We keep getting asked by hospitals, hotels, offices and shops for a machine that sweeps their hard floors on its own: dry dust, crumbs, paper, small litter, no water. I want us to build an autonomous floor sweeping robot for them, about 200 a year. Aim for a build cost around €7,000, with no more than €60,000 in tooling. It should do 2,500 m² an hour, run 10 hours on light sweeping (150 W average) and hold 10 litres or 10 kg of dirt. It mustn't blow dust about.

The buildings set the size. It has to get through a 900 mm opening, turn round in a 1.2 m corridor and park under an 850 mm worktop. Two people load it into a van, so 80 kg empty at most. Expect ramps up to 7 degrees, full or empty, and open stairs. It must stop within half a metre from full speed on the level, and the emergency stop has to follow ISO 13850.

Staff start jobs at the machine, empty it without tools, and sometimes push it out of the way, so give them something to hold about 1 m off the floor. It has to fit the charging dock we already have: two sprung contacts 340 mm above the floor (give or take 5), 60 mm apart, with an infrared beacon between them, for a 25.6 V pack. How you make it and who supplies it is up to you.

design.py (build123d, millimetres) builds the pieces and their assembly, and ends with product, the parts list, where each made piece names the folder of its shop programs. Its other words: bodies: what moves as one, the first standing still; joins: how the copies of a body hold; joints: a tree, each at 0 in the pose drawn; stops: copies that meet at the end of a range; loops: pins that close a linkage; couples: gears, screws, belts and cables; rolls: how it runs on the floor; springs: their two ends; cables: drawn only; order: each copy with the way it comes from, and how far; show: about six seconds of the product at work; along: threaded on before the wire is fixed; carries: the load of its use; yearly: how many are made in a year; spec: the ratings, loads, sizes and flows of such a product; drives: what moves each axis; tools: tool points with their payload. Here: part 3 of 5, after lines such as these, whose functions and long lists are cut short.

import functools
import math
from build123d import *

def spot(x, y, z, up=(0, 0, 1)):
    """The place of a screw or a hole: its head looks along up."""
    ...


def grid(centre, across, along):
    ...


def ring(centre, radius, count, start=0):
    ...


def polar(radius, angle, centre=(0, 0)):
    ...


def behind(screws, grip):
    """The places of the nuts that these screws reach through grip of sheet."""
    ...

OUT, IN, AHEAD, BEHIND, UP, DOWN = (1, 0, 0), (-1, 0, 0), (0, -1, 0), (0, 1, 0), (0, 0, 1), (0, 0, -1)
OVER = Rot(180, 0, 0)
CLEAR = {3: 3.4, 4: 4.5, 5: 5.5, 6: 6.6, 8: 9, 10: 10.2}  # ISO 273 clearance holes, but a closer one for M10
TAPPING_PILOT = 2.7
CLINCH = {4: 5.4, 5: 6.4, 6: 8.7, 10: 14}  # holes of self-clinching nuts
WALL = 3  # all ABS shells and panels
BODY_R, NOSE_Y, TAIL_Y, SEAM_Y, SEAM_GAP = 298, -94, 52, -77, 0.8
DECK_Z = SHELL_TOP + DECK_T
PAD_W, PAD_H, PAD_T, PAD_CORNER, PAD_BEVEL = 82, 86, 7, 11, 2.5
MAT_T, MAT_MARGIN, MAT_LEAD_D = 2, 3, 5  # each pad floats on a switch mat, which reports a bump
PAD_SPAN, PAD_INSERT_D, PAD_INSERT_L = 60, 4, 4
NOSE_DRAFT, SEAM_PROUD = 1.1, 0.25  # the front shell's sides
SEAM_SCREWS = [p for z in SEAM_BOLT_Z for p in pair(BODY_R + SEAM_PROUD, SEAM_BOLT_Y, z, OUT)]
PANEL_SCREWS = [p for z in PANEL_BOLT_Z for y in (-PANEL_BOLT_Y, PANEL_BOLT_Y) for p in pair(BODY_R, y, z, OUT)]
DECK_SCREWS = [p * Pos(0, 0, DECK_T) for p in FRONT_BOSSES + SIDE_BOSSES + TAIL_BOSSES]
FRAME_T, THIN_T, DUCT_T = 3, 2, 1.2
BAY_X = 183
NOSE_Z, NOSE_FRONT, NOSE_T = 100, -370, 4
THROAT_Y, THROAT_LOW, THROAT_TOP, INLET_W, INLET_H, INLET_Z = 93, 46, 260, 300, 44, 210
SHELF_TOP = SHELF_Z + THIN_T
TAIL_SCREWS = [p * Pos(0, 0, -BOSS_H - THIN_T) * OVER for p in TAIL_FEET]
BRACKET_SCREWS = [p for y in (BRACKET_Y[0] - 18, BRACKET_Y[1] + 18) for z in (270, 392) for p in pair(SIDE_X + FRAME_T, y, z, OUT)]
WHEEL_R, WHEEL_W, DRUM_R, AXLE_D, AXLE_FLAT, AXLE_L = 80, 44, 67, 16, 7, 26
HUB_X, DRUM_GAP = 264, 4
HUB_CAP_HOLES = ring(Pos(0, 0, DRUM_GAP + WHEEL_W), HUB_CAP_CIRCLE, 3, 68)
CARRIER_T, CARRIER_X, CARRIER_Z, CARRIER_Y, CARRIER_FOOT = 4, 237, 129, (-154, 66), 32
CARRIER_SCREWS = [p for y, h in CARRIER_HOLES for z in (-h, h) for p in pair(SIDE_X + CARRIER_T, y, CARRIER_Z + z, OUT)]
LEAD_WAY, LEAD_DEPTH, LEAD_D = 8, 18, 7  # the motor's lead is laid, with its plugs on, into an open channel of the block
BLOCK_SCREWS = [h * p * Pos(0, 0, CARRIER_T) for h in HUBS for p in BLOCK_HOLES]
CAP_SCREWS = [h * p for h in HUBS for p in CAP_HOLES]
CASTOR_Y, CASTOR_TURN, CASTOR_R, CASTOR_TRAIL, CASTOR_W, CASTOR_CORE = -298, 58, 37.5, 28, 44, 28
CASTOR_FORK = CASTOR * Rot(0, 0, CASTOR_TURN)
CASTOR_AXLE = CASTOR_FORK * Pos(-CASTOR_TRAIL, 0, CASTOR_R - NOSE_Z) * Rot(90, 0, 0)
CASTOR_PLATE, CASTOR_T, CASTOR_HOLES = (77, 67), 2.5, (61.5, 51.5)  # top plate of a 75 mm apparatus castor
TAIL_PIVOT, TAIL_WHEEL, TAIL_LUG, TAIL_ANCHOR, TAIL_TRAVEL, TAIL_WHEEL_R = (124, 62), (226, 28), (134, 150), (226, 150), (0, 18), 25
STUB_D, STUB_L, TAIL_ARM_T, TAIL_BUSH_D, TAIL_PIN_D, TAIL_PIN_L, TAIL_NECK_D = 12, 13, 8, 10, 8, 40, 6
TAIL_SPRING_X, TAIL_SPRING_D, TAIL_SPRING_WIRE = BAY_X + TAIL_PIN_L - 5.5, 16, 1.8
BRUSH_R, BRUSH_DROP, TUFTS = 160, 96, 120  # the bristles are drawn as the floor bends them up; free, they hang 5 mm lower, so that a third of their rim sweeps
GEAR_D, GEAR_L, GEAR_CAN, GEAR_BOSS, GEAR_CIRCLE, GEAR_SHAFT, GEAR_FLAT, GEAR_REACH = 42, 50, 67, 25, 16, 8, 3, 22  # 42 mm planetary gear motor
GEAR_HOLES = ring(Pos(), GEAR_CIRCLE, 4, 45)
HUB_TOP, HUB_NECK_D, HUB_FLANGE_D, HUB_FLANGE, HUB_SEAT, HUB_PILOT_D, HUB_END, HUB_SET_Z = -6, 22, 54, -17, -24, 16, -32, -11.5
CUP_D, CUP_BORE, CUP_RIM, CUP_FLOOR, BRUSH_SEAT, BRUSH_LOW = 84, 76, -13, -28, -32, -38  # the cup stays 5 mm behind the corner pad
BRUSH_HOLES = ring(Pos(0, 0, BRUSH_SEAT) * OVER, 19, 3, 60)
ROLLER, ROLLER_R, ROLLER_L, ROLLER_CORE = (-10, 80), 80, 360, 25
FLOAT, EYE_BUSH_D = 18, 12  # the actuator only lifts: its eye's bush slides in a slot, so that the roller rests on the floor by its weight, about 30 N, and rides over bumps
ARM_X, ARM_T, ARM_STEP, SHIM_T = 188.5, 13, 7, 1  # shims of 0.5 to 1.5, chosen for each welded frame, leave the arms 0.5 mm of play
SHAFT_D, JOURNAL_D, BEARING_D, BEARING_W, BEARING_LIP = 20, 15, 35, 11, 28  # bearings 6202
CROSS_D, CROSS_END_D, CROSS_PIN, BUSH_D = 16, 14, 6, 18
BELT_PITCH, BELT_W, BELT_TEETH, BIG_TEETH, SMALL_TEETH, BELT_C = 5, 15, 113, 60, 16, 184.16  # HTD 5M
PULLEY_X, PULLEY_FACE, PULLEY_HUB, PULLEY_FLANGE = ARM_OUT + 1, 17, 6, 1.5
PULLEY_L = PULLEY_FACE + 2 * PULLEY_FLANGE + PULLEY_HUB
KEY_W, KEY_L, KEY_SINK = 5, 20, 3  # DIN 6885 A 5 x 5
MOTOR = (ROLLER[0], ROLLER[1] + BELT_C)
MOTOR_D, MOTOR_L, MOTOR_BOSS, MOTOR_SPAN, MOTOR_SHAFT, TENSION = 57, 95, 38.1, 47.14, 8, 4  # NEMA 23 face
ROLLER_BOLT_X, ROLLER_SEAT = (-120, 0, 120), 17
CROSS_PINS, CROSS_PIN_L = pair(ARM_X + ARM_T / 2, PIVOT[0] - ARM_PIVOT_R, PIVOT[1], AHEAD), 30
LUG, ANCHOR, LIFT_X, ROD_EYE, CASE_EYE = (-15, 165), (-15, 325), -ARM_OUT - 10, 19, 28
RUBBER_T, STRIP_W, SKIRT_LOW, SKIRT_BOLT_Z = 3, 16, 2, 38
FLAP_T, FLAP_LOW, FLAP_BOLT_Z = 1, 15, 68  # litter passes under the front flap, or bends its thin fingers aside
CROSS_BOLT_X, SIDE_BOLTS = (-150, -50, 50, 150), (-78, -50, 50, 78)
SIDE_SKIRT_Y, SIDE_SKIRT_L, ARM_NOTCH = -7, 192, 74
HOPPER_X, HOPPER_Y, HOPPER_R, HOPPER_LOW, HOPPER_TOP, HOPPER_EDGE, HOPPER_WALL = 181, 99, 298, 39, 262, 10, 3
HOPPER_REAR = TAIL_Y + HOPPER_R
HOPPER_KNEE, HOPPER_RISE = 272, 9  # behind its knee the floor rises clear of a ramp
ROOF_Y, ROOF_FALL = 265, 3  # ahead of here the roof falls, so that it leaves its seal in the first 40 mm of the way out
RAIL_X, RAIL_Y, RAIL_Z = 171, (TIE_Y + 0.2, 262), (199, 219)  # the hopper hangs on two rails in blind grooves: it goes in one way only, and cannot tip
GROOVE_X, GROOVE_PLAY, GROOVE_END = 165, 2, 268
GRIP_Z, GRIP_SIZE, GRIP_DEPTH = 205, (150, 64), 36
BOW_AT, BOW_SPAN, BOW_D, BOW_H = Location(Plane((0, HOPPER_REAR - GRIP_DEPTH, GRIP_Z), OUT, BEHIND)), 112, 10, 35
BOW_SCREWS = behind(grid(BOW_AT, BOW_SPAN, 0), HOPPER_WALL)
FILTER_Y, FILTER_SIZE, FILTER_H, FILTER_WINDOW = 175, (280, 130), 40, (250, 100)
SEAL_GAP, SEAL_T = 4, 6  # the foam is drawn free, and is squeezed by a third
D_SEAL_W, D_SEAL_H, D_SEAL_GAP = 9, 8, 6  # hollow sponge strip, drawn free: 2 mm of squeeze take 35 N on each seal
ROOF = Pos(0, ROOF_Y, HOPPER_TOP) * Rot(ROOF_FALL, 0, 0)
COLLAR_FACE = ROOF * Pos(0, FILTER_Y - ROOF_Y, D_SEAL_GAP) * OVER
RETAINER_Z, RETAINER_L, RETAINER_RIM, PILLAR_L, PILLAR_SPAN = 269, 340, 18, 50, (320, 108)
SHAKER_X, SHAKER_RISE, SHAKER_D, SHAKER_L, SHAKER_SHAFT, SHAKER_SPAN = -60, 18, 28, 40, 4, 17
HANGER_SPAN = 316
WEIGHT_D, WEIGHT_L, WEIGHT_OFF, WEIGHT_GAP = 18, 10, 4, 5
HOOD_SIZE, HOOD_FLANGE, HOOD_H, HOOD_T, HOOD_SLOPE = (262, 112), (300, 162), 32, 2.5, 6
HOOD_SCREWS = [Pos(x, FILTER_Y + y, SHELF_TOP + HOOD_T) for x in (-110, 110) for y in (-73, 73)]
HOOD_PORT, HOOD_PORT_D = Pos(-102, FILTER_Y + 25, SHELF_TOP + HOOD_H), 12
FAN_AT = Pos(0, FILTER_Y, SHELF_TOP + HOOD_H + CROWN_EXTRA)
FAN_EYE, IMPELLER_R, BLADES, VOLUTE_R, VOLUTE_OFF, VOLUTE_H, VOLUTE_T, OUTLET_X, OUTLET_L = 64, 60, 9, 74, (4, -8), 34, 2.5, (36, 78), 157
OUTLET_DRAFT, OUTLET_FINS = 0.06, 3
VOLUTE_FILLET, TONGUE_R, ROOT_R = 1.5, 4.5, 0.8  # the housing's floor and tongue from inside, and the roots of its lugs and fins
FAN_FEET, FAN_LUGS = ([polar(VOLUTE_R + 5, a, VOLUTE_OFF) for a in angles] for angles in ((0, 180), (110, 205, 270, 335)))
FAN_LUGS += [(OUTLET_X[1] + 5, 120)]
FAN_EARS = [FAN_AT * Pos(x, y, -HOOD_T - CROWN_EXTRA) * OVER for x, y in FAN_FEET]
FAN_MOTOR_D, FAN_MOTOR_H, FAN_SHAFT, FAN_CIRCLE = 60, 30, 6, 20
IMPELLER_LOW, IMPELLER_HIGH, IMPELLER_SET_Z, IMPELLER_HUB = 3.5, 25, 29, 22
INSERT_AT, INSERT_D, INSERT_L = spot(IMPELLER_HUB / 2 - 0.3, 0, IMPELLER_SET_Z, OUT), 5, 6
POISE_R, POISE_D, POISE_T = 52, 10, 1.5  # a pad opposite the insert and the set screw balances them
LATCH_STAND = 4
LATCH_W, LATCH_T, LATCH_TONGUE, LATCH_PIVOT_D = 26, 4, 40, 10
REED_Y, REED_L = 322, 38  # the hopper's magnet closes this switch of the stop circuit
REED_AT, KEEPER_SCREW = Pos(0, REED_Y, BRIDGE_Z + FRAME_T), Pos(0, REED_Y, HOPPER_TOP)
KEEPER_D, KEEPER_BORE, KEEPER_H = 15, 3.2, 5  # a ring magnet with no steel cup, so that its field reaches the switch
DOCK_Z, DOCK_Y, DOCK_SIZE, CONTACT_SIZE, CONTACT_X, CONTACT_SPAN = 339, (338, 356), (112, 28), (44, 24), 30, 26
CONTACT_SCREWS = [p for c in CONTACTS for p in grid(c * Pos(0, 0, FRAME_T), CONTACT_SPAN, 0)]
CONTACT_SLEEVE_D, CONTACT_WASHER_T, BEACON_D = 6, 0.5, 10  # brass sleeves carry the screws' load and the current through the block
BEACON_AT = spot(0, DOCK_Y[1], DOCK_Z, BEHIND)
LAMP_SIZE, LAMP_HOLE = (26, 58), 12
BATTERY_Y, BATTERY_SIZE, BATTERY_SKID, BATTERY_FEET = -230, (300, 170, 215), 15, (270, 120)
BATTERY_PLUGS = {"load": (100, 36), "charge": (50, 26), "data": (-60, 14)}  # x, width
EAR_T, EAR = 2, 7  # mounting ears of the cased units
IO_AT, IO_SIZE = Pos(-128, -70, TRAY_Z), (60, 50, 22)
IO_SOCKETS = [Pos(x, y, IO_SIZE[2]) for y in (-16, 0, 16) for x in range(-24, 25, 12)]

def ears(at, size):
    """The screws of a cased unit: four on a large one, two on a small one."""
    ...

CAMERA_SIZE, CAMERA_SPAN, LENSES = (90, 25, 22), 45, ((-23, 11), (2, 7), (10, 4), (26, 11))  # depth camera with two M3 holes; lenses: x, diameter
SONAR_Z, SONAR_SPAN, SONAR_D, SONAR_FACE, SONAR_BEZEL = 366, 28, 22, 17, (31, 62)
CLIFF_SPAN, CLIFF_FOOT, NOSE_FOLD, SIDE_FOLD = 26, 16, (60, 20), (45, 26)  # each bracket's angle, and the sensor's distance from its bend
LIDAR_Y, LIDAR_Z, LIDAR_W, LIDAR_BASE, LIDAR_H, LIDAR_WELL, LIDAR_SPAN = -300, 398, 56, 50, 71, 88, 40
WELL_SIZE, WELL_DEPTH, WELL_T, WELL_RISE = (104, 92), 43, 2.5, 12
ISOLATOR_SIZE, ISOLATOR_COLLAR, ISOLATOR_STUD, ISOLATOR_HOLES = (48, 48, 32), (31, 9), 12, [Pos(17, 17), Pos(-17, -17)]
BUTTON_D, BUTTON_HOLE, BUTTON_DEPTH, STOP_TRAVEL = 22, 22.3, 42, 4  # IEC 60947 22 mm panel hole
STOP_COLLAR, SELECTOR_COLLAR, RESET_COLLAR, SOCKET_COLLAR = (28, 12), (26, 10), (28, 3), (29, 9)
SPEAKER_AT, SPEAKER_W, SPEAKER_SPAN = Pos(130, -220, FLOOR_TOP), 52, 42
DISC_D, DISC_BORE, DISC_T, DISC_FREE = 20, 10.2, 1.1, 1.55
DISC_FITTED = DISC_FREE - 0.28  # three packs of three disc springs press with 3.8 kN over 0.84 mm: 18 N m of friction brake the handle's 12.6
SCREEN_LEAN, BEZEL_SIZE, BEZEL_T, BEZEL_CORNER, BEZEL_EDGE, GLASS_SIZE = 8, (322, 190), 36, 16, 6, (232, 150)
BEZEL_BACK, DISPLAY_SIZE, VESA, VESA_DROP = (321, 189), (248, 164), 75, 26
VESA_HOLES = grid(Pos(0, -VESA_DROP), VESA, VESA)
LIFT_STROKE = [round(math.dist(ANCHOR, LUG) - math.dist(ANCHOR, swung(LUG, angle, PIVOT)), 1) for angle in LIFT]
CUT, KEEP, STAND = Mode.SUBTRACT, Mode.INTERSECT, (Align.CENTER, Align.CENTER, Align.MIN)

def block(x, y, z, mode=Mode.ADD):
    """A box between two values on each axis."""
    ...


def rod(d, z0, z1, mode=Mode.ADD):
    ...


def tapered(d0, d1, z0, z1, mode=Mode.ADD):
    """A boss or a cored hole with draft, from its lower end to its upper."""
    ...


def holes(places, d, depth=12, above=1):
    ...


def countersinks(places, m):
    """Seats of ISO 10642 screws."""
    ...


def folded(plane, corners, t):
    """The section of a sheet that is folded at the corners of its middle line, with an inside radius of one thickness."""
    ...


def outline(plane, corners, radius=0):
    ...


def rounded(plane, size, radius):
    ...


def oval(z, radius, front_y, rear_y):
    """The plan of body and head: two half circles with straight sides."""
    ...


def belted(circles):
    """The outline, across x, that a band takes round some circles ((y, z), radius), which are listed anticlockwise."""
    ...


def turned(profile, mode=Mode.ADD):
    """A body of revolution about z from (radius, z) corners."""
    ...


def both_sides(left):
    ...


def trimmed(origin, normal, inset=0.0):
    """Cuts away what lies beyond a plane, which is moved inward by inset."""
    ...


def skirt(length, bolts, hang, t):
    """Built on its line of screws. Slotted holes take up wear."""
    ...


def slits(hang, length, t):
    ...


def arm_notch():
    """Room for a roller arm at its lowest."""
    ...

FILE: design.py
def make_front_flap():
    hang = FLAP_BOLT_Z - FLAP_LOW
    with BuildPart() as sheet:
        skirt(2 * HOPPER_X, CROSS_BOLT_X, hang, FLAP_T)
        slits(hang, hang - STRIP_W / 2 - 2, FLAP_T)
    return sheet.part


def make_cross_skirt():
    with BuildPart() as sheet:
        skirt(2 * HOPPER_X, CROSS_BOLT_X, SKIRT_BOLT_Z - SKIRT_LOW, RUBBER_T)
        slits(SKIRT_BOLT_Z - SKIRT_LOW, 22, RUBBER_T)
    return sheet.part


def make_side_skirt():
    with BuildPart() as sheet:
        skirt(SIDE_SKIRT_L, SIDE_BOLTS, SKIRT_BOLT_Z - SKIRT_LOW, RUBBER_T)
        arm_notch()
    return sheet.part


def make_cross_strip():
    with BuildPart() as bar:
        extrude(rounded(Plane.XY, (2 * BAY_X - 30, STRIP_W), 3), amount=FRAME_T)
        holes([Pos(x, 0, FRAME_T) for x in CROSS_BOLT_X], 3)
    return bar.part


def make_side_strip():
    with BuildPart() as bar:
        extrude(rounded(Plane(Pos(0, -2)), (SIDE_SKIRT_L - 20, STRIP_W + 4), 3), amount=THIN_T)
        arm_notch()
        holes([Pos(x, 0, THIN_T) for x in SIDE_BOLTS], CLEAR[3])
    return bar.part


# ======== hopper, filter and fan


@functools.cache
def hopper_body(inset):
    low, high = RAIL_Z[0] - GROOVE_PLAY - inset, RAIL_Z[1] + inset
    with BuildPart() as groove:
        block((GROOVE_X - inset, 2 * HOPPER_X), (0, GROOVE_END + inset), (low, high))
        fillet(groove.edges(), 5 + inset)
    with BuildPart() as body:
        extrude(oval(HOPPER_LOW + inset, HOPPER_R - inset, 0, TAIL_Y), amount=HOPPER_TOP - HOPPER_LOW - 2 * inset)
        block((inset - HOPPER_X, HOPPER_X - inset), (HOPPER_Y + inset, 400), (0, 400), KEEP)
        trimmed(ROOF.position, Plane(ROOF).z_dir, inset)
        trimmed((0, HOPPER_KNEE, HOPPER_LOW), (0, *polar(1, HOPPER_RISE - 90)), inset)
        fillet(body.edges().filter_by(Axis.X).filter_by_position(Axis.Y, ROOF_Y - 2, HOPPER_KNEE + 2), 40 - inset)
        fillet(body.edges().filter_by(lambda e: not (ROOF_Y - 6 < e.center().Y < HOPPER_KNEE + 6 and abs(e.center().X) < 1)), HOPPER_EDGE - inset)
        add([groove.part, groove.part.mirror(Plane.YZ)], mode=CUT)
        fillet(body.edges(Select.NEW), 4 - inset)
        mouth, floor = Plane((0, HOPPER_REAR + 2, GRIP_Z), OUT, BEHIND), Plane((0, HOPPER_REAR - GRIP_DEPTH - inset, GRIP_Z), OUT, BEHIND)
        loft([rounded(mouth, [s + 2 * inset for s in GRIP_SIZE], 14 + inset), rounded(floor, [s - 5 + 2 * inset for s in GRIP_SIZE], 11.5 + inset)], ruled=True, mode=CUT)
        grip = body.edges(Select.LAST)
        fillet(grip.filter_by_position(Axis.Y, floor.origin.Y - 0.1, floor.origin.Y + 0.1), 5 + inset)
        fillet(grip.filter_by(lambda e: min((e @ 0).Y, (e @ 1).Y) > floor.origin.Y + 1), 6 - inset)
    return body.part


def make_hopper():
    with BuildPart() as hopper:
        add(hopper_body(0))
        add(hopper_body(HOPPER_WALL), mode=CUT)
        extrude(rounded(Plane((0, HOPPER_Y, INLET_Z), OUT, BEHIND), (INLET_W, INLET_H), 10), amount=6, mode=CUT)
        extrude(rounded(Plane(Pos(0, FILTER_Y, HOPPER_TOP)), FILTER_WINDOW, 10), amount=-12, mode=CUT)
        holes(BOW_SCREWS, CLEAR[5], HOPPER_WALL + 1)
        holes([KEEPER_SCREW], CLEAR[3], HOPPER_WALL + 1)
    return hopper.part

def make_seal_collar():
    """A wedge under the retainer, which holds the hopper's seal parallel to the hopper's roof."""
    with BuildPart() as collar:
        under = Plane(Pos(0, FILTER_Y, RETAINER_Z))
        extrude(rounded(under, [s + 2 * D_SEAL_W + 2 for s in FILTER_WINDOW], D_SEAL_W + 11) - rounded(under, FILTER_WINDOW, 10), amount=-12)
        trimmed(COLLAR_FACE.position, Plane(COLLAR_FACE).z_dir)
    return collar.part


def make_filter_seal():
    with BuildPart() as seal:
        extrude(rounded(Plane.XY, FILTER_SIZE, 8) - rounded(Plane.XY, FILTER_WINDOW, 10), amount=SEAL_T)
    return seal.part


def make_filter_retainer():
    """A tray under the filter, whose four tabs centre it. Its slots are open: with the thumb screws only slackened, it slides forward and comes down."""
    x, y = (s / 2 + 0.5 + THIN_T / 2 for s in FILTER_SIZE)
    with BuildPart() as tray:
        extrude(rounded(Plane.XY, (RETAINER_L, 2 * y - 4 * THIN_T), 4), amount=THIN_T)
        for s in (1, -1):
            block((s * (x - 5), s * RETAINER_L), (6 - PILLAR_SPAN[1] / 2, 36), (0, THIN_T), CUT)
        extrude(folded(Plane.XZ, both_sides([(-x, RETAINER_RIM), (-x, THIN_T / 2)]), THIN_T), amount=30, both=True)
        extrude(folded(Plane.YZ, both_sides([(-y, RETAINER_RIM), (-y, THIN_T / 2)]), THIN_T), amount=100, both=True)
        extrude(rounded(Plane.XY, FILTER_WINDOW, 10), amount=THIN_T, mode=CUT)
        for place in grid(Pos(0, 10), *PILLAR_SPAN):
            extrude(rounded(Plane(place), (CLEAR[4], CLEAR[4] + 20), 99), amount=THIN_T, mode=CUT)
    return tray.part


def make_shaker_frame():
    """Lies on the filter, with an ear on each hanger. A tab on its cross bar carries the shaker motor."""
    tab = SHAKER_X + THIN_T / 2
    with BuildPart() as frame:
        extrude(rounded(Plane.XY, FILTER_SIZE, 8) + rounded(Plane.XY, (HANGER_SPAN + 20, 24), 8) - rounded(Plane.XY, FILTER_WINDOW, 10), amount=THIN_T)
        holes(grid(Pos(0, 0, THIN_T), HANGER_SPAN, 0), CLEAR[8])
        block((tab - 26, tab - 6), (-FILTER_SIZE[1] / 2, FILTER_SIZE[1] / 2), (0, THIN_T))
        extrude(folded(Plane.XZ, [(tab - 10, THIN_T / 2), (tab, THIN_T / 2), (tab, SHAKER_RISE + 12)], THIN_T), amount=16, both=True)
        face = Pos(SHAKER_X + THIN_T, 0, SHAKER_RISE) * Location(Plane.YZ)
        holes([face], 9, 3)
        holes(grid(face, SHAKER_SPAN, 0), CLEAR[3], 3)
    return frame.part


def make_shaker_weight():
    with BuildPart() as weight:
        with Locations((0, -WEIGHT_OFF)):
            rod(WEIGHT_D, 0, WEIGHT_L)
        rod(SHAKER_SHAFT, 0, WEIGHT_L, CUT)
        holes([spot(0, 0, WEIGHT_L / 2, AHEAD)], 3, 0, WEIGHT_D)
    return weight.part


@functools.cache
def hood_body(inset, flange):
    """The filter hood's outside (inset 0) or its forming tool (inset HOOD_T), on the shelf."""
    base = HOOD_T - inset
    with BuildPart() as body:
        foot, crown = ([s - 2 * (slope + 0.82 * inset) for s in HOOD_SIZE] for slope in (0, HOOD_SLOPE))
        loft([rounded(Plane.XY.offset(base), foot, 14 - inset), rounded(Plane.XY.offset(HOOD_H - inset), crown, 12 - inset)], ruled=True)
        fillet(body.edges().group_by(Axis.Z)[-1], 6 - inset)
        block((-flange[0] / 2, flange[0] / 2), (-flange[1] / 2, flange[1] / 2), (base - HOOD_T - 4 * inset, base))
    return body.part


def make_filter_hood():
    with BuildPart() as hood:
        add(hood_body(0, HOOD_FLANGE))
        add(hood_body(HOOD_T, (400, 300)), mode=CUT)
        seat = Pos(0, -FILTER_Y, -SHELF_TOP)
        holes([seat * FAN_AT], FAN_EYE)
        holes([seat * p for p in HOOD_SCREWS], 5)
        holes([seat * p for p in FAN_EARS], CLEAR[4], 5)
        holes([seat * HOOD_PORT], HOOD_PORT_D, 4)
    return hood.part


def volute(z, grow, reach):
    with BuildSketch(Plane.XY.offset(z)) as plan:
        with Locations(VOLUTE_OFF):
            Circle(VOLUTE_R + grow)
        with Locations((OUTLET_X[0] - grow, VOLUTE_OFF[1])):
            Rectangle(OUTLET_X[1] - OUTLET_X[0] + 2 * grow, reach - VOLUTE_OFF[1], align=Align.MIN)
        if grow < TONGUE_R:
            fillet(plan.vertices().sort_by_distance((OUTLET_X[0], VOLUTE_OFF[1] + VOLUTE_R, z))[0], TONGUE_R - grow)
    return plan.sketch


def floor_edges(body):
    """The edges round a volute's floor, without the one across its outlet."""
    return body.edges().group_by(Axis.Z)[0].sort_by(Axis.Y)[:-1]


def make_fan_housing():
    with BuildPart() as hollow:
        extrude(volute(VOLUTE_T, 0, OUTLET_L + 9), amount=VOLUTE_H, taper=-1)
        fillet(floor_edges(hollow), VOLUTE_FILLET)
    with BuildPart() as housing:
        extrude(volute(0, VOLUTE_T, OUTLET_L + 9), amount=VOLUTE_H, taper=-1)
        fillet(floor_edges(housing), VOLUTE_FILLET + VOLUTE_T)
        with Locations(*FAN_LUGS):
            tapered(7.4, 8, VOLUTE_H - 15, VOLUTE_H)
        fillet(housing.edges(Select.NEW).filter_by(lambda e: e.center().Z < VOLUTE_H - 1), ROOT_R)
        with Locations(*FAN_FEET):
            tapered(7.4, 8.2, 0, VOLUTE_H)
            tapered(3, 3.6, 15, VOLUTE_H, CUT)
        add(hollow.part, mode=CUT)
        with BuildSketch():  # fins that keep fingers out
            with Locations((sum(OUTLET_X) / 2, OUTLET_L - 12)):
                with GridLocations((OUTLET_X[1] - OUTLET_X[0]) / (OUTLET_FINS + 1), 0, OUTLET_FINS, 1):
                    SlotOverall(12, 2.2, rotation=90)
        extrude(amount=VOLUTE_H, taper=0.6)
        fillet(housing.edges(Select.NEW).filter_by_position(Axis.Z, VOLUTE_T - 0.1, VOLUTE_T + 0.1), ROOT_R)
        trimmed((0, OUTLET_L, VOLUTE_H), (0, 1, -OUTLET_DRAFT))
        rod(FAN_EYE, 0, VOLUTE_T, CUT)
        with Locations(*[Pos(x, y, VOLUTE_H) for x, y in FAN_LUGS], *[Pos(x, y) * OVER for x, y in FAN_FEET]):
            tapered(TAPPING_PILOT - 0.1, TAPPING_PILOT + 0.2, -12.5, 0, CUT)
    return housing.part


def make_fan_plate():
    with BuildPart() as plate:
        extrude(volute(0, 12, OUTLET_L - 4), amount=THIN_T)
        holes([Pos(x, y, THIN_T) for x, y in FAN_LUGS] + ring(Pos(0, 0, THIN_T), FAN_CIRCLE, 4, 45), CLEAR[4])
        holes([Pos(0, 0, THIN_T)], 16.2)
    return plate.part


def make_impeller():
    with BuildPart() as wheel:
        rod(2 * IMPELLER_R, IMPELLER_LOW, IMPELLER_LOW + 1.5)
        rod(FAN_EYE, IMPELLER_LOW, IMPELLER_LOW + 1.5, CUT)
        with BuildSketch(Plane.XY.offset(IMPELLER_LOW)):  # blades that sweep backward
            for k in range(BLADES):
                turn = k * 360 / BLADES
                SlotArc(Edge.make_three_point_arc(polar(FAN_EYE / 2 + 2, turn), polar(47, turn - 29), polar(IMPELLER_R - 2, turn - 50)), 2)
        extrude(amount=IMPELLER_HIGH - IMPELLER_LOW)
        rod(2 * IMPELLER_R, IMPELLER_HIGH - 2, IMPELLER_HIGH)
        with Locations((-POISE_R, 0)):
            rod(POISE_D, IMPELLER_HIGH, IMPELLER_HIGH + POISE_T)
        rod(IMPELLER_HUB, 14, VOLUTE_H - 1)
        rod(FAN_SHAFT + 0.1, 14, VOLUTE_H, CUT)
        holes([INSERT_AT], CLEAR[4], IMPELLER_HUB / 2)
        holes([INSERT_AT], INSERT_D, INSERT_L)
    return wheel.part


def make_dock_block():
    with BuildPart() as dock:
        extrude(rounded(Plane((0, DOCK_Y[1], DOCK_Z), OUT, AHEAD), (DOCK_SIZE[0] + 14, DOCK_SIZE[1] + 7), 6), amount=18)
        with Locations((0, TAIL_Y, 0)):
            rod(2 * BODY_R + 0.4, 0, DECK_Z, CUT)
        extrude(rounded(Plane((0, DOCK_Y[1], DOCK_Z), OUT, AHEAD), DOCK_SIZE, 3), amount=DOCK_Y[1] - DOCK_Y[0])
        holes(CONTACT_SCREWS, CONTACT_SLEEVE_D + 0.3, 30)
        holes([BEACON_AT], BEACON_D + 0.3, 30)
    return dock.part


def make_dock_contact():
    with BuildPart() as contact:
        extrude(rounded(Plane.XY, CONTACT_SIZE, 4), amount=FRAME_T)
        countersinks(grid(Pos(0, 0, FRAME_T), CONTACT_SPAN, 0), 3)
    return contact.part


# ======== standard fasteners

BUTTON_HEADS = {3: (5.7, 1.65, 2), 4: (7.6, 2.2, 2.5), 5: (9.5, 2.75, 3), 6: (10.5, 3.3, 4)}  # ISO 7380: diameter, height, key
CAP_HEADS = {6: (10, 5), 8: (13, 6), 10: (16, 8)}  # ISO 4762: diameter, key
CLINCH_BODIES = {4: (7.9, 2), 5: (8.7, 2), 6: (11, 4), 10: (18, 8)}  # diameter, height
GROMMETS = {12: (10, 15, 1.5), 20: (15, 24, 2), 25: (19, 29, 2), 30: (0, 34, 2), 35: (28, 39, 2)}  # hole: bore, flange, its thickness
NUTS = {3: (5.5, 2.4, 4), 5: (8, 4.7, 6.2), 6: (10, 5.2, 7), 8: (13, 6.8, 9.2), 10: (16, 8.4, 11.4)}  # across flats, height, height with the nylon ring


def hexagon(flats, z0, z1, mode=Mode.ADD):
    with BuildSketch(Plane.XY.offset(z0)) as section:
        RegularPolygon(flats / 2, 6, major_radius=False)
    extrude(section.sketch, amount=z1 - z0, mode=mode)


def sleeve(outside, bore, z0, z1):
    with BuildPart() as tube:
        rod(outside, z0, z1)
        rod(bore, z0, z1, CUT)
    return tube.part


@functools.cache
def make_fastener(name):
    """A screw, bolt or nut from its designation."""
    kind, size = name.split()
    m, length = ([float(v) for v in size.lstrip("M").split("x")] + [0])[:2]
    with BuildPart() as part:
        if kind == "ISO7380":
            d, h, key = BUTTON_HEADS[m]
            turned([(0, 0), (d / 2, 0), (d / 2, 0.15 * h), (0.42 * d, 0.65 * h), (0.28 * d, h), (0, h)])
            top = h
        elif kind == "ISO4762":
            (d, key), top = CAP_HEADS[m], m
            turned([(0, 0), (d / 2, 0), (d / 2, 0.9 * m), (d / 2 - 0.1 * m, m), (0, m)])
        elif kind == "ISO10642":
            turned([(0, 0), (1.12 * m, 0), (m / 2, -0.62 * m), (0, -0.62 * m)])
            key, top = 0.63 * m, 0
        elif kind == "TAPPING":
            turned([(0, 0), (3.3, 0), (3.3, 1.7), (2.2, 2.9), (0, 2.9)])
            key, top = 2.5, 2.9
        elif kind == "ISO4026":
            key, top = m / 2, 0
        elif kind == "CLINCH":
            (d, high), key = CLINCH_BODIES[m], 0
            rod(d, 0, high)
            rod(CLINCH[m], -0.9, 0)
        else:
            flats, high, ring_top = NUTS[m]
            hexagon(flats, 0, 5.3 if kind == "ISO4017" else high)
            key = 0
            if kind == "ISO10511":
                rod(0.94 * flats, high, ring_top)
        if length:
            rod(m, -length, 0)
        else:
            rod(m, -1, 2 * m, CUT)
        if key:
            hexagon(key, top - m / 2, top, CUT)
    return part.part


def make_dowel(d, length):
    with BuildPart() as pin:
        rod(d, 0, length)
        chamfer(pin.edges().filter_by(GeomType.CIRCLE), d / 10)
    return pin.part


def make_pull_dowel():  # ISO 8735: a screw in its thread draws it out
    with BuildPart() as pin:
        rod(CROSS_PIN, -CROSS_PIN_L, 0)
        chamfer(pin.edges().filter_by(GeomType.CIRCLE), 0.8)
        rod(4, -6, 0, CUT)
    return pin.part


def make_grooved_pin():  # DIN 1469, with a neck for a spring's hook
    with BuildPart() as pin:
        add(make_dowel(TAIL_PIN_D, TAIL_PIN_L))
        neck = TAIL_SPRING_X - BAY_X
        add(sleeve(2 * TAIL_PIN_D, TAIL_NECK_D, neck - 1.2, neck + 1.2), mode=CUT)
    return pin.part


def make_pad_screw():  # shoulder screw 4 x 5, M3
    top = MAT_T + WALL
    with BuildPart() as screw:
        turned([(0, -PAD_INSERT_L), (1.5, -PAD_INSERT_L), (1.5, 0), (2, 0), (2, top), (3.5, top), (3.5, top + 3), (0, top + 3)])
        hexagon(2, top + 1, top + 3, CUT)
    return screw.part


def make_disc_spring():  # DIN 2093 A 20, as it is pressed
    with BuildPart() as disc:
        turned([(DISC_D / 2, 0), (DISC_D / 2, DISC_T), (DISC_BORE / 2, DISC_FITTED), (DISC_BORE / 2, DISC_FITTED - DISC_T)])
    return disc.part


def make_thumb_screw():  # M4 x 12
    with BuildPart() as screw:
        rod(16, 0, 3.5)
        chamfer(screw.edges().filter_by(GeomType.CIRCLE), 0.42)
        with PolarLocations(8, 46):
            Box(0.6, 0.6, 8, rotation=(0, 0, 45), mode=CUT)
        rod(4, -12, 0)
    return screw.part


def make_shoulder_screw(length):  # ISO 7379, 8 mm shoulder
    with BuildPart() as screw:
        turned([(0, -11), (3, -11), (3, 0), (4, 0), (4, length), (6.5, length), (6.5, length + 5), (6, length + 5.5), (0, length + 5.5)])
        hexagon(4, length + 2.2, length + 5.5, CUT)
    return screw.part


def make_pillar():
    with BuildPart() as pillar:
        hexagon(7, -PILLAR_L, 0)
        holes([Pos(), spot(0, 0, -PILLAR_L, DOWN)], 4, 12)
    return pillar.part


def make_panel_nut():
    with BuildPart() as nut:
        hexagon(26, 0, 3)
        rod(BUTTON_D, 0, 3, CUT)
    return nut.part


def make_buffer():
    with BuildPart() as foot:
        turned([(0, 0), (10, 0), (8.4, -10), (0, -10)])
    return foot.part


def make_grommet(hole, panel, lead=0):
    bore, flange, lip = GROMMETS[hole]
    with BuildPart() as grommet:
        rod(flange, -panel - lip, lip)
        rod(flange, -panel, 0, CUT)
        rod(hole, -panel, 0)
        if bore:
            rod(bore, -panel - lip, lip, CUT)
        if lead:  # a membrane closes round a single lead
            add(sleeve(flange, lead, 0, lip))
    return grommet.part


def make_saddle():  # takes a cable tie
    with BuildPart() as saddle:
        extrude(rounded(Plane.XY, (18, 10), 2), amount=7)
        for x in (6, -6):
            block((x - 1, x + 1), (-3, 3), (0, 7), CUT)
        rod(4, 0, 7, CUT)
    return saddle.part


def make_lock_knob():
    with BuildPart() as knob:
        turned([(0, -10), (3, -10), (3, 0), (6, 0), (6, 8), (12.5, 11), (12.5, 15), (9, 18), (0, 19)])
    return knob.part


# ======== bought fittings of the hopper


def make_d_seal(opening):  # its hollow is left out
    with BuildPart() as seal:
        extrude(rounded(Plane.XY, [s + 2 * D_SEAL_W for s in opening], 10 + D_SEAL_W) - rounded(Plane.XY, opening, 10), amount=D_SEAL_H)
        fillet(seal.edges().group_by(Axis.Z)[-1], 4)
    return seal.part


def make_bow_handle():
    with BuildPart() as bow:
        with BuildLine(Plane.XZ) as middle:
            FilletPolyline(*both_sides([(-BOW_SPAN / 2, 0), (-BOW_SPAN / 2, BOW_H - BOW_D / 2)]), radius=1.5 * BOW_D)
        with BuildSketch(Plane(Pos(-BOW_SPAN / 2, 0))):
            Circle(BOW_D / 2)
        sweep(path=middle.wire())
        holes(grid(OVER, BOW_SPAN, 0), 5, 12)
    return bow.part


def make_latch_body():
    top, pivot = LATCH_STAND + LATCH_T + 0.1, LATCH_PIVOT_D / 2
    with BuildPart() as body:
        turned([(0, -9), (3, -9), (3, 0), (12, 0), (12, LATCH_STAND - 0.1), (pivot, LATCH_STAND - 0.1), (pivot, top), (7, top), (7, top + 2), (0, top + 2)])
        hexagon(5, top - 2, top + 2, CUT)
    return body.part


def make_hopper_latch():
    """It rests in a detent both shut and open. Swung down, it rides up the hopper's round back and draws it home."""
    with BuildPart() as latch:
        extrude(rounded(Plane(Pos(0, (LATCH_W / 2 - LATCH_TONGUE) / 2, LATCH_STAND)), (LATCH_W, LATCH_W / 2 + LATCH_TONGUE), 99), amount=LATCH_T)
        chamfer(latch.edges().group_by(Axis.Z)[0], 1)
        extrude(rounded(Plane(Pos(0, -LATCH_TONGUE / 2 - 3, LATCH_STAND + LATCH_T)), (5, LATCH_TONGUE - 14), 99), amount=5)
        rod(LATCH_PIVOT_D + 0.1, 0, 2 * LATCH_W, CUT)
    return latch.part


def make_reed_switch():
    with BuildPart() as switch:
        rod(8, -FRAME_T - 1, REED_L - FRAME_T - 1)
    return switch.part


def make_ring_magnet():
    with BuildPart() as magnet:
        rod(KEEPER_D, 0, KEEPER_H)
        rod(KEEPER_BORE, 0, KEEPER_H, CUT)
    return magnet.part


# ======== bought wheels and brushes


STATOR_R, STATOR_Z, MAGNET_R, POLES, SLOTS, WHEEL_BEARING_Z = 57.5, (13, 35), (58.2, 61.5), 30, 27, (5, 36)  # hub motor
TOOTH_W, COIL_T = 5.5, 2.5  # a tooth of the stator and the winding on each side of it
YOKE_R, BRAKE_D, BRAKE_Z = (42.5, 46), 84, (18, 35.8)  # its springs apply the brake whenever the power is off: 2 x 5 N m hold the full robot on 9 degrees


def make_wheel_stator():
    inner, outer = YOKE_R
    with BuildPart() as stator:
        rod(AXLE_D, -AXLE_L, 0)
        block((-AXLE_D, AXLE_D), (-AXLE_D, -AXLE_FLAT), (-AXLE_L, 0), CUT)
        turned([(0, 0), (10, 0), (10, 14.5), (inner, 14.5), (inner, STATOR_Z[0]), (outer, STATOR_Z[0]), (outer, STATOR_Z[1]), (inner, STATOR_Z[1]), (inner, BRAKE_Z[0]), (10, BRAKE_Z[0]), (10, 45), (0, 45)])
        with BuildSketch(Plane.XY.offset(STATOR_Z[0])):
            with PolarLocations((outer - 1 + STATOR_R) / 2, SLOTS):
                Rectangle(STATOR_R - outer + 1, TOOTH_W)
            with PolarLocations(STATOR_R - 1, SLOTS):
                Rectangle(1.6, 10)
        extrude(amount=STATOR_Z[1] - STATOR_Z[0])
        rod(LEAD_D, -LEAD_DEPTH / 2, 16, CUT)
        extrude(rounded(Plane((0, 0, -LEAD_DEPTH / 2), UP, BEHIND), (LEAD_DEPTH - 2, LEAD_D), 99), amount=AXLE_D, mode=CUT)  # the lead leaves in a long bend
    return stator.part


def make_wheel_windings():
    with BuildPart() as coils:
        with BuildSketch(Plane.XY.offset(STATOR_Z[0] - 3)):
            with PolarLocations(51.25, SLOTS):
                Rectangle(8.5, TOOTH_W + 2 * COIL_T)
            Circle(48)
            Circle(46.5, mode=CUT)
        extrude(amount=STATOR_Z[1] - STATOR_Z[0] + 6)
        add(make_wheel_stator(), mode=CUT)
    return coils.part


def make_wheel_drum():
    low, high = DRUM_GAP, DRUM_GAP + WHEEL_W
    with BuildPart() as drum:
        turned([(0, high), (DRUM_R, high), (DRUM_R, low), (10.5, low), (10.5, 5), (18.5, 5), (18.5, 14), (22, 14), (22, 7), (MAGNET_R[1], 7), (MAGNET_R[1], 38.5), (53, 38.5), (53, 45), (22, 45),
                (22, 36), (18.5, 36), (18.5, 45), (12, 45), (12, 46), (0, 46)])
        holes(HUB_CAP_HOLES, 4, 9)
    return drum.part


def make_wheel_magnets():
    with BuildPart() as magnets:
        add(sleeve(2 * MAGNET_R[1], 2 * MAGNET_R[0], *STATOR_Z))
        with PolarLocations(MAGNET_R[0], POLES):
            Box(5, 1.2, 100, mode=CUT)
    return magnets.part


def make_tyre():
    with BuildPart() as tyre:
        add(sleeve(2 * WHEEL_R, 2 * DRUM_R, DRUM_GAP, DRUM_GAP + WHEEL_W))
        fillet(tyre.edges().filter_by(GeomType.CIRCLE).sort_by(SortBy.RADIUS)[-2:], 7)
    return tyre.part


def make_castor_plate():
    with BuildPart() as plate:
        extrude(rounded(Plane.XY, CASTOR_PLATE, 6), amount=-CASTOR_T)
        rod(50, -7, 0)
        rod(14, -11, 0)
        holes(grid(Pos(), *CASTOR_HOLES), 8.2)
    return plate.part


def make_castor_fork():
    axle, inner = (-CASTOR_TRAIL, CASTOR_R - NOSE_Z), CASTOR_W / 2 + 1
    with BuildPart() as fork:
        with BuildSketch(Plane.XZ):
            Polygon((-30, -11.5), polar(19, 172, axle), polar(19, -38, axle), (26, -19), (26, -11.5), align=None)
            with Locations(axle):
                Circle(19)
        extrude(amount=inner + CASTOR_T, both=True)
        block((-60, 60), (-inner, inner), (-100, -14), CUT)
        rod(50, -12, -7)
        rod(14.1, -11.1, 0, CUT)
        holes([CASTOR_FORK.inverse() * CASTOR_AXLE], 8, 40, 40)
    return fork.part


def make_castor_axle():
    half = CASTOR_W / 2 + 1 + CASTOR_T
    with BuildPart() as bolt:
        turned([(0, -half - 4), (4.5, -half - 4), (7, -half - 1), (7, -half), (4, -half), (4, half), (7, half), (7, half + 1), (4.5, half + 4), (0, half + 4)])
        hexagon(5, half + 1, half + 4, CUT)
        hexagon(5, -half - 4, -half - 1, CUT)
    return bolt.part


def make_castor_core():
    with BuildPart() as core:
        rod(2 * CASTOR_CORE, -CASTOR_W / 2, CASTOR_W / 2)
        rod(14, -CASTOR_W / 2 - 0.9, CASTOR_W / 2 + 0.9)
        rod(8.06, -CASTOR_W, CASTOR_W, CUT)
    return core.part


def make_castor_tread():
    with BuildPart() as tread:
        add(sleeve(2 * CASTOR_R, 2 * CASTOR_CORE, 0.5, CASTOR_W / 2))
        fillet(tread.edges().filter_by(GeomType.CIRCLE).sort_by(SortBy.RADIUS)[-2:], 3)
    return tread.part


def make_tail_wheel():
    with BuildPart() as wheel:
        rod(2 * TAIL_WHEEL_R, 0.5, 19.5)
        fillet(wheel.edges().filter_by(GeomType.CIRCLE), 4)
        rod(16, 0.2, 19.8)
        rod(8.1, 0, 20, CUT)
    return wheel.part


def make_gear_motor():  # its face lies on z = 0 and its shaft hangs down
    r, top = GEAR_D / 2, GEAR_L + GEAR_CAN
    with BuildPart() as motor:
        turned([(0, -2.5), (GEAR_BOSS / 2, -2.5), (GEAR_BOSS / 2, 0), (r, 0), (r, GEAR_L - 1), (r - 0.5, GEAR_L), (r, GEAR_L + 1), (r, top - 1.5), (r - 1.5, top), (7, top), (7, top + 2), (0, top + 2)])
        holes([p * OVER for p in GEAR_HOLES], 4, 8)
        rod(GEAR_SHAFT + 0.1, -3, 8, CUT)
        for y in (14, -14):
            block((-2, 2), (y - 0.4, y + 0.4), (top, top + 6))
    return motor.part


def make_motor_shaft(d, inside, reach, flat_l):
    """A motor's shaft along -z, with its flat toward +x."""
    with BuildPart() as spindle:
        rod(d, -reach, inside)
        chamfer(spindle.edges().group_by(Axis.Z)[0], d / 20)
        block((3 * d / 8, d), (-d, d), (-reach, flat_l - reach), CUT)
    return spindle.part


def tuft(root, tip, thin, thick):  # a tuft of bristles as one solid
    return Solid.make_cone(thin / 2, thick / 2, (tip - root).length, Plane(root, z_dir=tip - root))


def make_side_brush():
    middle, disc, tufts = (CUP_FLOOR + BRUSH_LOW) / 2, CUP_D / 2 - 0.5, []
    for count, reach, rise, thick in ((TUFTS, BRUSH_R - 2, 2.4, 7.6), (TUFTS // 2, BRUSH_R - 22, -2, 11)):
        for k in range(count):
            turn = (k + 0.25 * (rise < 0)) * 360 / count
            tufts.append(tuft(Vector(*polar(disc - 2.5, turn), middle + rise), Vector(*polar(reach - 1.5 * (k % 3), turn), thick / 2 - BRUSH_DROP), 1.8, thick))
    with BuildPart() as brush:
        extrude(outline(Plane.XY.offset(BRUSH_LOW), [polar(disc, 6 * k + 1.5) for k in range(60)]), amount=CUP_FLOOR - BRUSH_LOW)
        rod(HUB_PILOT_D + 0.3, BRUSH_LOW, CUP_FLOOR, CUT)
        rod(60, BRUSH_LOW, BRUSH_SEAT, CUT)
        holes(BRUSH_HOLES, CLEAR[5])
        add(tufts)
    return brush.part


def roller_shell():  # half of the roller, with four rows of tufts in a shallow V
    tufts = []
    for row in range(4):
        for x in range(10 - ROLLER_L // 2, ROLLER_L // 2, 20):
            turn = 22.5 + 45 * row + 7 - 14 * abs(x) / (ROLLER_L / 2)
            tufts.append(tuft(Vector(*polar(ROLLER_CORE - 3, turn), x), Vector(*polar(ROLLER_R - 0.7, turn), x), 6, 16))
    extrude(outline(Plane.XY, [polar(ROLLER_CORE + 1, 45 * k) for k in range(8)]), amount=ROLLER_L / 2, both=True)
    rod(SHAFT_D, -ROLLER_L, ROLLER_L, CUT)
    trimmed((0, 0.3, 0), AHEAD)
    add(tufts)


def make_upper_roller_shell():
    with BuildPart() as shell:
        roller_shell()
        holes([spot(0, 0, x, AHEAD) for x in ROLLER_BOLT_X], 6, ROLLER_CORE - 3)
    return shell.part


def make_lower_roller_shell():
    seats = [spot(0, ROLLER_SEAT, x, BEHIND) for x in ROLLER_BOLT_X]
    with BuildPart() as shell:
        roller_shell()
        holes(seats, CLEAR[6], ROLLER_SEAT)
        holes(seats, 11, 0, 10)
    return shell.part


# ======== bought drive parts

BIG_R, SMALL_R = (n * BELT_PITCH / math.tau for n in (BIG_TEETH, SMALL_TEETH))
BELT_SLANT = math.asin((BIG_R - SMALL_R) / BELT_C)
BELT_RUN = BELT_C * math.cos(BELT_SLANT)
BELT_BACK, BELT_LAND, BELT_TOOTH = 1.17, 0.57, ((0.58, 1.94), (1.44, 0.97), (1.6, 0))  # HTD 5M
PULLEY_SET_Z = PULLEY_L - PULLEY_HUB / 2
BIG_PULLEY_AT, SMALL_PULLEY_AT = (Pos(PULLEY_X, *centre) * Location(Plane.YZ) for centre in (ROLLER, MOTOR))


def make_flanged_bush(bore, outside, length, flange):
    with BuildPart() as bush:
        turned([(bore / 2 + 0.03, 1), (flange / 2, 1), (flange / 2, 0), (outside / 2, 0), (outside / 2, 1.8 - length), (outside / 2 - 0.45, 1 - length), (bore / 2 + 0.03, 1 - length)])
    return bush.part


def make_key():
    with BuildPart() as key:
        extrude(rounded(Plane((0, JOURNAL_D / 2 - KEY_SINK, 0), UP, BEHIND), (KEY_L, KEY_W), 99), amount=KEY_W)
    return key.part


def pulley(teeth, flange_d, hub_d, bore, phase):
    tip = teeth * BELT_PITCH / math.tau - BELT_LAND
    rod(2 * tip, PULLEY_FLANGE, PULLEY_FLANGE + PULLEY_FACE)
    with BuildSketch(Plane.XY.offset(PULLEY_FLANGE)) as grooves:
        with PolarLocations(tip, teeth, phase):
            SlotOverall(4.4, 3.3)
    extrude(grooves.sketch, amount=PULLEY_FACE, mode=CUT)
    rod(flange_d, 0, PULLEY_FLANGE)
    rod(flange_d, PULLEY_FLANGE + PULLEY_FACE, PULLEY_L - PULLEY_HUB)
    rod(hub_d, 0, PULLEY_L)
    rod(bore, 0, PULLEY_L, CUT)
    holes([spot(0, 0, PULLEY_SET_Z, OUT)], 4, 0, hub_d)


def make_roller_pulley():
    with BuildPart() as wheel:
        pulley(BIG_TEETH, 99, 50, JOURNAL_D, 180 - math.degrees(BELT_SLANT - BELT_PITCH / 2 / BIG_R))
        block((-KEY_W / 2, KEY_W / 2), (0, JOURNAL_D / 2 + 2.3), (0, PULLEY_L), CUT)
    return wheel.part


def make_motor_pulley():
    with BuildPart() as wheel:
        pulley(SMALL_TEETH, 28, 17, MOTOR_SHAFT, 180 - math.degrees(BELT_SLANT + (BELT_PITCH / 2 - BELT_RUN) / SMALL_R))
    return wheel.part


def belt_point(s, h):
    """The point that lies s along the belt, from where it leaves the roller's pulley, and h outside its pitch line."""
    wrap, leave = math.pi - 2 * BELT_SLANT, math.pi - BELT_SLANT
    on = lambda y, radius, turn: Vector(*polar(radius + h, math.degrees(turn), (0, y)))
    if s < BELT_RUN:
        return on(0, BIG_R, leave) + Vector(math.sin(BELT_SLANT), math.cos(BELT_SLANT)) * s
    if (s := s - BELT_RUN) < SMALL_R * wrap:
        return on(BELT_C, SMALL_R, leave - s / SMALL_R)
    if (s := s - SMALL_R * wrap) < BELT_RUN:
        return on(BELT_C, SMALL_R, BELT_SLANT) + Vector(math.sin(BELT_SLANT), -math.cos(BELT_SLANT)) * s
    return on(0, BIG_R, BELT_SLANT - (s - BELT_RUN) / BIG_R)


def make_belt():
    tooth = [(-u, h) for u, h in reversed(BELT_TOOTH)] + list(BELT_TOOTH)
    inside = [belt_point((k + 0.5) * BELT_PITCH + u, -BELT_LAND - h) for k in range(BELT_TEETH) for u, h in tooth]
    back = Plane.YZ.to_local_coords(belted([((0, 0), BIG_R + BELT_BACK), ((0, BELT_C), SMALL_R + BELT_BACK)]))
    with BuildPart() as belt:
        extrude(Face(back.face().outer_wire(), [Wire.make_polygon(inside)]), amount=BELT_W, dir=UP)
    return belt.part


def make_roller_motor():
    with BuildPart() as motor:
        extrude(rounded(Plane.XY, (MOTOR_D, MOTOR_D), 4), amount=-ARM_STEP)
        turned([(0, 1.6), (MOTOR_BOSS / 2, 1.6), (MOTOR_BOSS / 2, -1), (MOTOR_D / 2 - 0.3, -1), (MOTOR_D / 2 - 0.3, 3 - MOTOR_L), (MOTOR_D / 2 - 3, -MOTOR_L), (0, -MOTOR_L)])
        holes(grid(Pos(), MOTOR_SPAN, MOTOR_SPAN), 5, ARM_STEP)
        rod(MOTOR_SHAFT + 0.1, -20, 2, CUT)
    return motor.part


def make_actuator():  # hangs on its rear eye, the rod runs along z
    with BuildPart() as case:
        with Locations(Location(Plane.YZ)):
            rod(20, -CASE_EYE / 2, CASE_EYE / 2)
        extrude(rounded(Plane(Pos(0, -14, 8)), (CASE_EYE, 58), 12), amount=24)
        rod(26, 32, 104)
        with Locations((0, -28)):
            rod(27, 32, 84)
        rod(14.1, 36, 104, CUT)
        holes([spot(0, 0, 0, OUT)], 8.1, CASE_EYE, CASE_EYE)
    return case.part


def make_actuator_rod():
    eye = Plane((0, 0, ANCHOR[1] - LUG[1] - FLOAT / 2), UP, OUT)
    with BuildPart() as ram:
        rod(14, 36 + LIFT_STROKE[1], eye.origin.Z)
        extrude(rounded(eye, (EYE_BUSH_D + 8 + FLOAT, EYE_BUSH_D + 8), 99), amount=ROD_EYE / 2, both=True)
        extrude(rounded(eye, (EYE_BUSH_D + FLOAT, EYE_BUSH_D), 99), amount=ROD_EYE, both=True, mode=CUT)
    return ram.part


def make_filter():
    pleats = [(-FILTER_WINDOW[0] / 2 + k * FILTER_WINDOW[0] / 50, FILTER_H - 4 if k % 2 else 1) for k in range(51)]
    with BuildPart() as panel:
        extrude(rounded(Plane.XY, FILTER_SIZE, 8) - rounded(Plane.XY, [s - 2 for s in FILTER_WINDOW], 2), amount=FILTER_H)
        extrude(outline(Plane.XZ, pleats + [(x, z + 3) for x, z in reversed(pleats)]), amount=FILTER_WINDOW[1] / 2, both=True)
    return panel.part


def make_shaker_motor():
    with BuildPart() as motor:
        turned([(0, 2), (4, 2), (4, 0), (SHAKER_D / 2, 0), (SHAKER_D / 2, 1 - SHAKER_L), (SHAKER_D / 2 - 1, -SHAKER_L), (0, -SHAKER_L)])
        holes(grid(Pos(), SHAKER_SPAN, 0), 3, 5)
        rod(SHAKER_SHAFT + 0.1, -10, 2, CUT)
    return motor.part


def make_fan_motor():
    with BuildPart() as motor:
        turned([(0, -2), (8, -2), (8, 0), (FAN_MOTOR_D / 2, 0), (FAN_MOTOR_D / 2, FAN_MOTOR_H - 2), (FAN_MOTOR_D / 2 - 2, FAN_MOTOR_H), (0, FAN_MOTOR_H)])
        holes(ring(OVER, FAN_CIRCLE, 4, 45), 4, 8)
        rod(FAN_SHAFT + 0.1, -2, 15, CUT)
    return motor.part


# ======== bought electrics


def make_battery():  # on two skids that clear the castor's nuts
    w, d, h = BATTERY_SIZE
    with BuildPart() as pack:
        extrude(rounded(Plane.XY.offset(BATTERY_SKID), (w, d), 8), amount=h)
        fillet(pack.edges().group_by(Axis.Z)[-1], 4)
        for s in (1, -1):
            block((s * (w / 2 - 25), s * (w / 2 - 5)), (10 - d / 2, d / 2 - 10), (0, BATTERY_SKID))
        holes(grid(OVER, *BATTERY_FEET), 6)
        for x, wide in BATTERY_PLUGS.values():  # keyed plugs
            block((x - wide / 2, x + wide / 2), (d / 2, d / 2 + 24), (h - 45, h - 15))
    return pack.part


def cased(size, fins=0):  # a unit on a base with ears, and a row of sockets on its front
    w, d, h = size
    with BuildPart() as unit:
        extrude(rounded(Plane.XY, (w + 4 * EAR, d), 3), amount=EAR_T)
        extrude(rounded(Plane.XY, (w, d), 2), amount=h)
        holes(ears(Pos(), size), CLEAR[3])
        for k in range(fins):
            x = (k - (fins - 1) / 2) * w / (fins + 1)
            block((x - 2, x + 2), (-d / 2, d / 2), (h - 6, h), CUT)
        for x in range(-20 * (w // 50), 20 * (w // 50) + 1, 20):
            block((x - 7, x + 7), (-d / 2, 3 - d / 2), (8, 18), CUT)
    return unit.part


def make_depth_camera():
    with BuildPart() as camera:
        extrude(rounded(Plane.XY, CAMERA_SIZE[:2], 99), amount=CAMERA_SIZE[2])
        for x, d in LENSES:
            with Locations((x, 0, CAMERA_SIZE[2])):
                Cone(d / 2, d / 2 - 1, 1, align=STAND)
        holes(grid(OVER, CAMERA_SPAN, 0), 3, 4)
    return camera.part

def make_lidar():
    r = LIDAR_W / 2 - 2
    with BuildPart() as lidar:
        extrude(rounded(Plane.XY, (LIDAR_W, LIDAR_W), 18), amount=LIDAR_BASE)
        turned([(0, LIDAR_BASE), (r, LIDAR_BASE), (r, LIDAR_H - 9), (r - 3, LIDAR_H - 4), (r - 9, LIDAR_H), (0, LIDAR_H)])
        holes(grid(OVER, LIDAR_SPAN, LIDAR_SPAN), 3, 8)
    return lidar.part


def make_sonar():
    with BuildPart() as case:
        rod(SONAR_D, -20, 2.7)
        rod(SONAR_FACE, 0, 3, CUT)
    return case.part


def make_sonar_face():
    with BuildPart() as face:
        rod(SONAR_FACE, 0, 3.2)
        fillet(face.edges().group_by(Axis.Z)[-1], 0.6)
    return face.part


def make_cliff_sensor():
    with BuildPart() as sensor:
        extrude(rounded(Plane.XY, (CLIFF_SPAN + 10, 16), 3), amount=14)
        rod(11, -2, 0)
        holes(grid(OVER, CLIFF_SPAN, 0), 3, 7)
    return sensor.part


def make_switch_mat():
    with BuildPart() as mat:
        extrude(rounded(Plane.XY, (PAD_W - 2 * MAT_MARGIN, PAD_H - 2 * MAT_MARGIN), PAD_CORNER - MAT_MARGIN), amount=MAT_T)
        holes(grid(Pos(0, 0, MAT_T), PAD_SPAN, 0), 6)
    return mat.part


def make_sensor_hub():  # its keyed sockets look upward
    with BuildPart() as hub:
        add(cased(IO_SIZE))
        with Locations(*IO_SOCKETS):
            block((-4, 4), (-3, 3), (0, 3))
    return hub.part


def make_rear_lamp():
    with BuildPart() as lamp:
        extrude(rounded(Plane.XY, LAMP_SIZE, 99), amount=5)
        fillet(lamp.edges().group_by(Axis.Z)[-1], 3.5)
        rod(LAMP_HOLE - 0.4, -12, 0)
    return lamp.part


def make_speaker():
    with BuildPart() as speaker:
        extrude(rounded(Plane.XY, (SPEAKER_W, SPEAKER_W), 5), amount=EAR_T)
        turned([(0, 0), (23, 0), (23, 5), (15, 13), (15, 22), (0, 22)])
        turned([(0, 0), (21, 0), (7, 9), (0, 7)], CUT)
        holes(grid(Pos(0, 0, EAR_T), SPEAKER_SPAN, SPEAKER_SPAN), CLEAR[3])
    return speaker.part


def make_display():
    with BuildPart() as monitor:
        extrude(rounded(Plane.XY.offset(-WALL), DISPLAY_SIZE, 4), amount=WALL + FRAME_T - BEZEL_T)
        extrude(rounded(Plane.XY.offset(-WALL), GLASS_SIZE, 5), amount=WALL - 0.5)
        holes([p * Pos(0, 0, FRAME_T - BEZEL_T) * OVER for p in VESA_HOLES], 4, 9)
    return monitor.part


def make_barrel(collar_d, collar_h, bore=0):
    """The fixed part of a panel control: collar, threaded barrel and terminals."""
    with BuildPart() as barrel:
        turned([(0, collar_h), (collar_d / 2 - 0.8, collar_h), (collar_d / 2, collar_h - 0.8), (collar_d / 2, 0), (BUTTON_D / 2, 0), (BUTTON_D / 2, -16), (9.5, -16), (9.5, 6 - BUTTON_DEPTH), (0, 6 - BUTTON_DEPTH)])
        with Locations(*grid(Pos(), 9, 9)):
            block((-1.4, 1.4), (-0.4, 0.4), (-BUTTON_DEPTH, 6 - BUTTON_DEPTH))
        if bore:
            rod(bore, collar_h - 8, collar_h, CUT)
            rod(bore + 2, collar_h - 8, collar_h - 6, CUT)
    return barrel.part


def make_stop_head():
    low, top = STOP_COLLAR[1], 38
    with BuildPart() as head:
        turned([(0, low - 8 + STOP_TRAVEL), (7, low - 8 + STOP_TRAVEL), (7, low + STOP_TRAVEL), (STOP_COLLAR[0] / 2 + 0.3, low + STOP_TRAVEL), (STOP_COLLAR[0] / 2 + 0.3, low), (16, low), (16, top - 8),
                (17, top - 7), (17, top - 1.5), (15.5, top), (0, top)])
    return head.part


def make_isolator():  # screwed to the back of the well, with two M6 studs
    (d, high), back = ISOLATOR_COLLAR, -WELL_T - ISOLATOR_SIZE[2]
    with BuildPart() as switch:
        extrude(rounded(Plane.XY.offset(back), ISOLATOR_SIZE[:2], 4), amount=ISOLATOR_SIZE[2])
        rod(d, -WELL_T, high)
        rod(14.2, high - 8, high, CUT)
        rod(16.2, high - 8, high - 6, CUT)
        holes([p * Pos(0, 0, -WELL_T) for p in ISOLATOR_HOLES], 4, 10)
        with Locations(*grid(Pos(0, 0, back), 2 * ISOLATOR_STUD, 0)):
            rod(11, -6, 0)
            rod(6, -12, 0)
    return switch.part


def make_knob(collar_h, d, top):
    with BuildPart() as knob:
        turned([(0, collar_h - 8), (8, collar_h - 8), (8, collar_h - 6.1), (7, collar_h - 6.1), (7, collar_h + 0.2), (d / 2, collar_h + 0.2), (d / 2, top - 3), (d / 2 - 3, top), (0, top)])
        block((-0.6, 0.6), (0, d), (top - 0.6, top), CUT)
    return knob.part


# ======== assembly

WRAP = Rot(0, 0, 180)
FASTENERS = {  # name: designation, places
    "Seam screw": ("ISO7380 M5x10", SEAM_SCREWS),
    "Panel screw": ("ISO7380 M5x10", PANEL_SCREWS),
    "Side bracket nut": ("CLINCH M5", behind(SEAM_SCREWS, SEAM_PROUD + WALL + FRAME_T) + behind(PANEL_SCREWS, WALL + FRAME_T)),
    "Deck screw": ("ISO10642 M4x12", DECK_SCREWS),
    "Tail screw": ("ISO7380 M4x12", TAIL_SCREWS),
    "Bracket screw": ("ISO7380 M5x10", BRACKET_SCREWS),
    "Bracket nut": ("CLINCH M5", behind(BRACKET_SCREWS, 2 * FRAME_T)),
    "Carrier screw": ("ISO4762 M6x12", CARRIER_SCREWS),
    "Carrier nut": ("CLINCH M6", behind(CARRIER_SCREWS, CARRIER_T + FRAME_T)),
    "Block screw, thread lock": ("ISO10642 M5x20", BLOCK_SCREWS),
    "Axle screw, thread lock": ("ISO4762 M6x25", CAP_SCREWS),
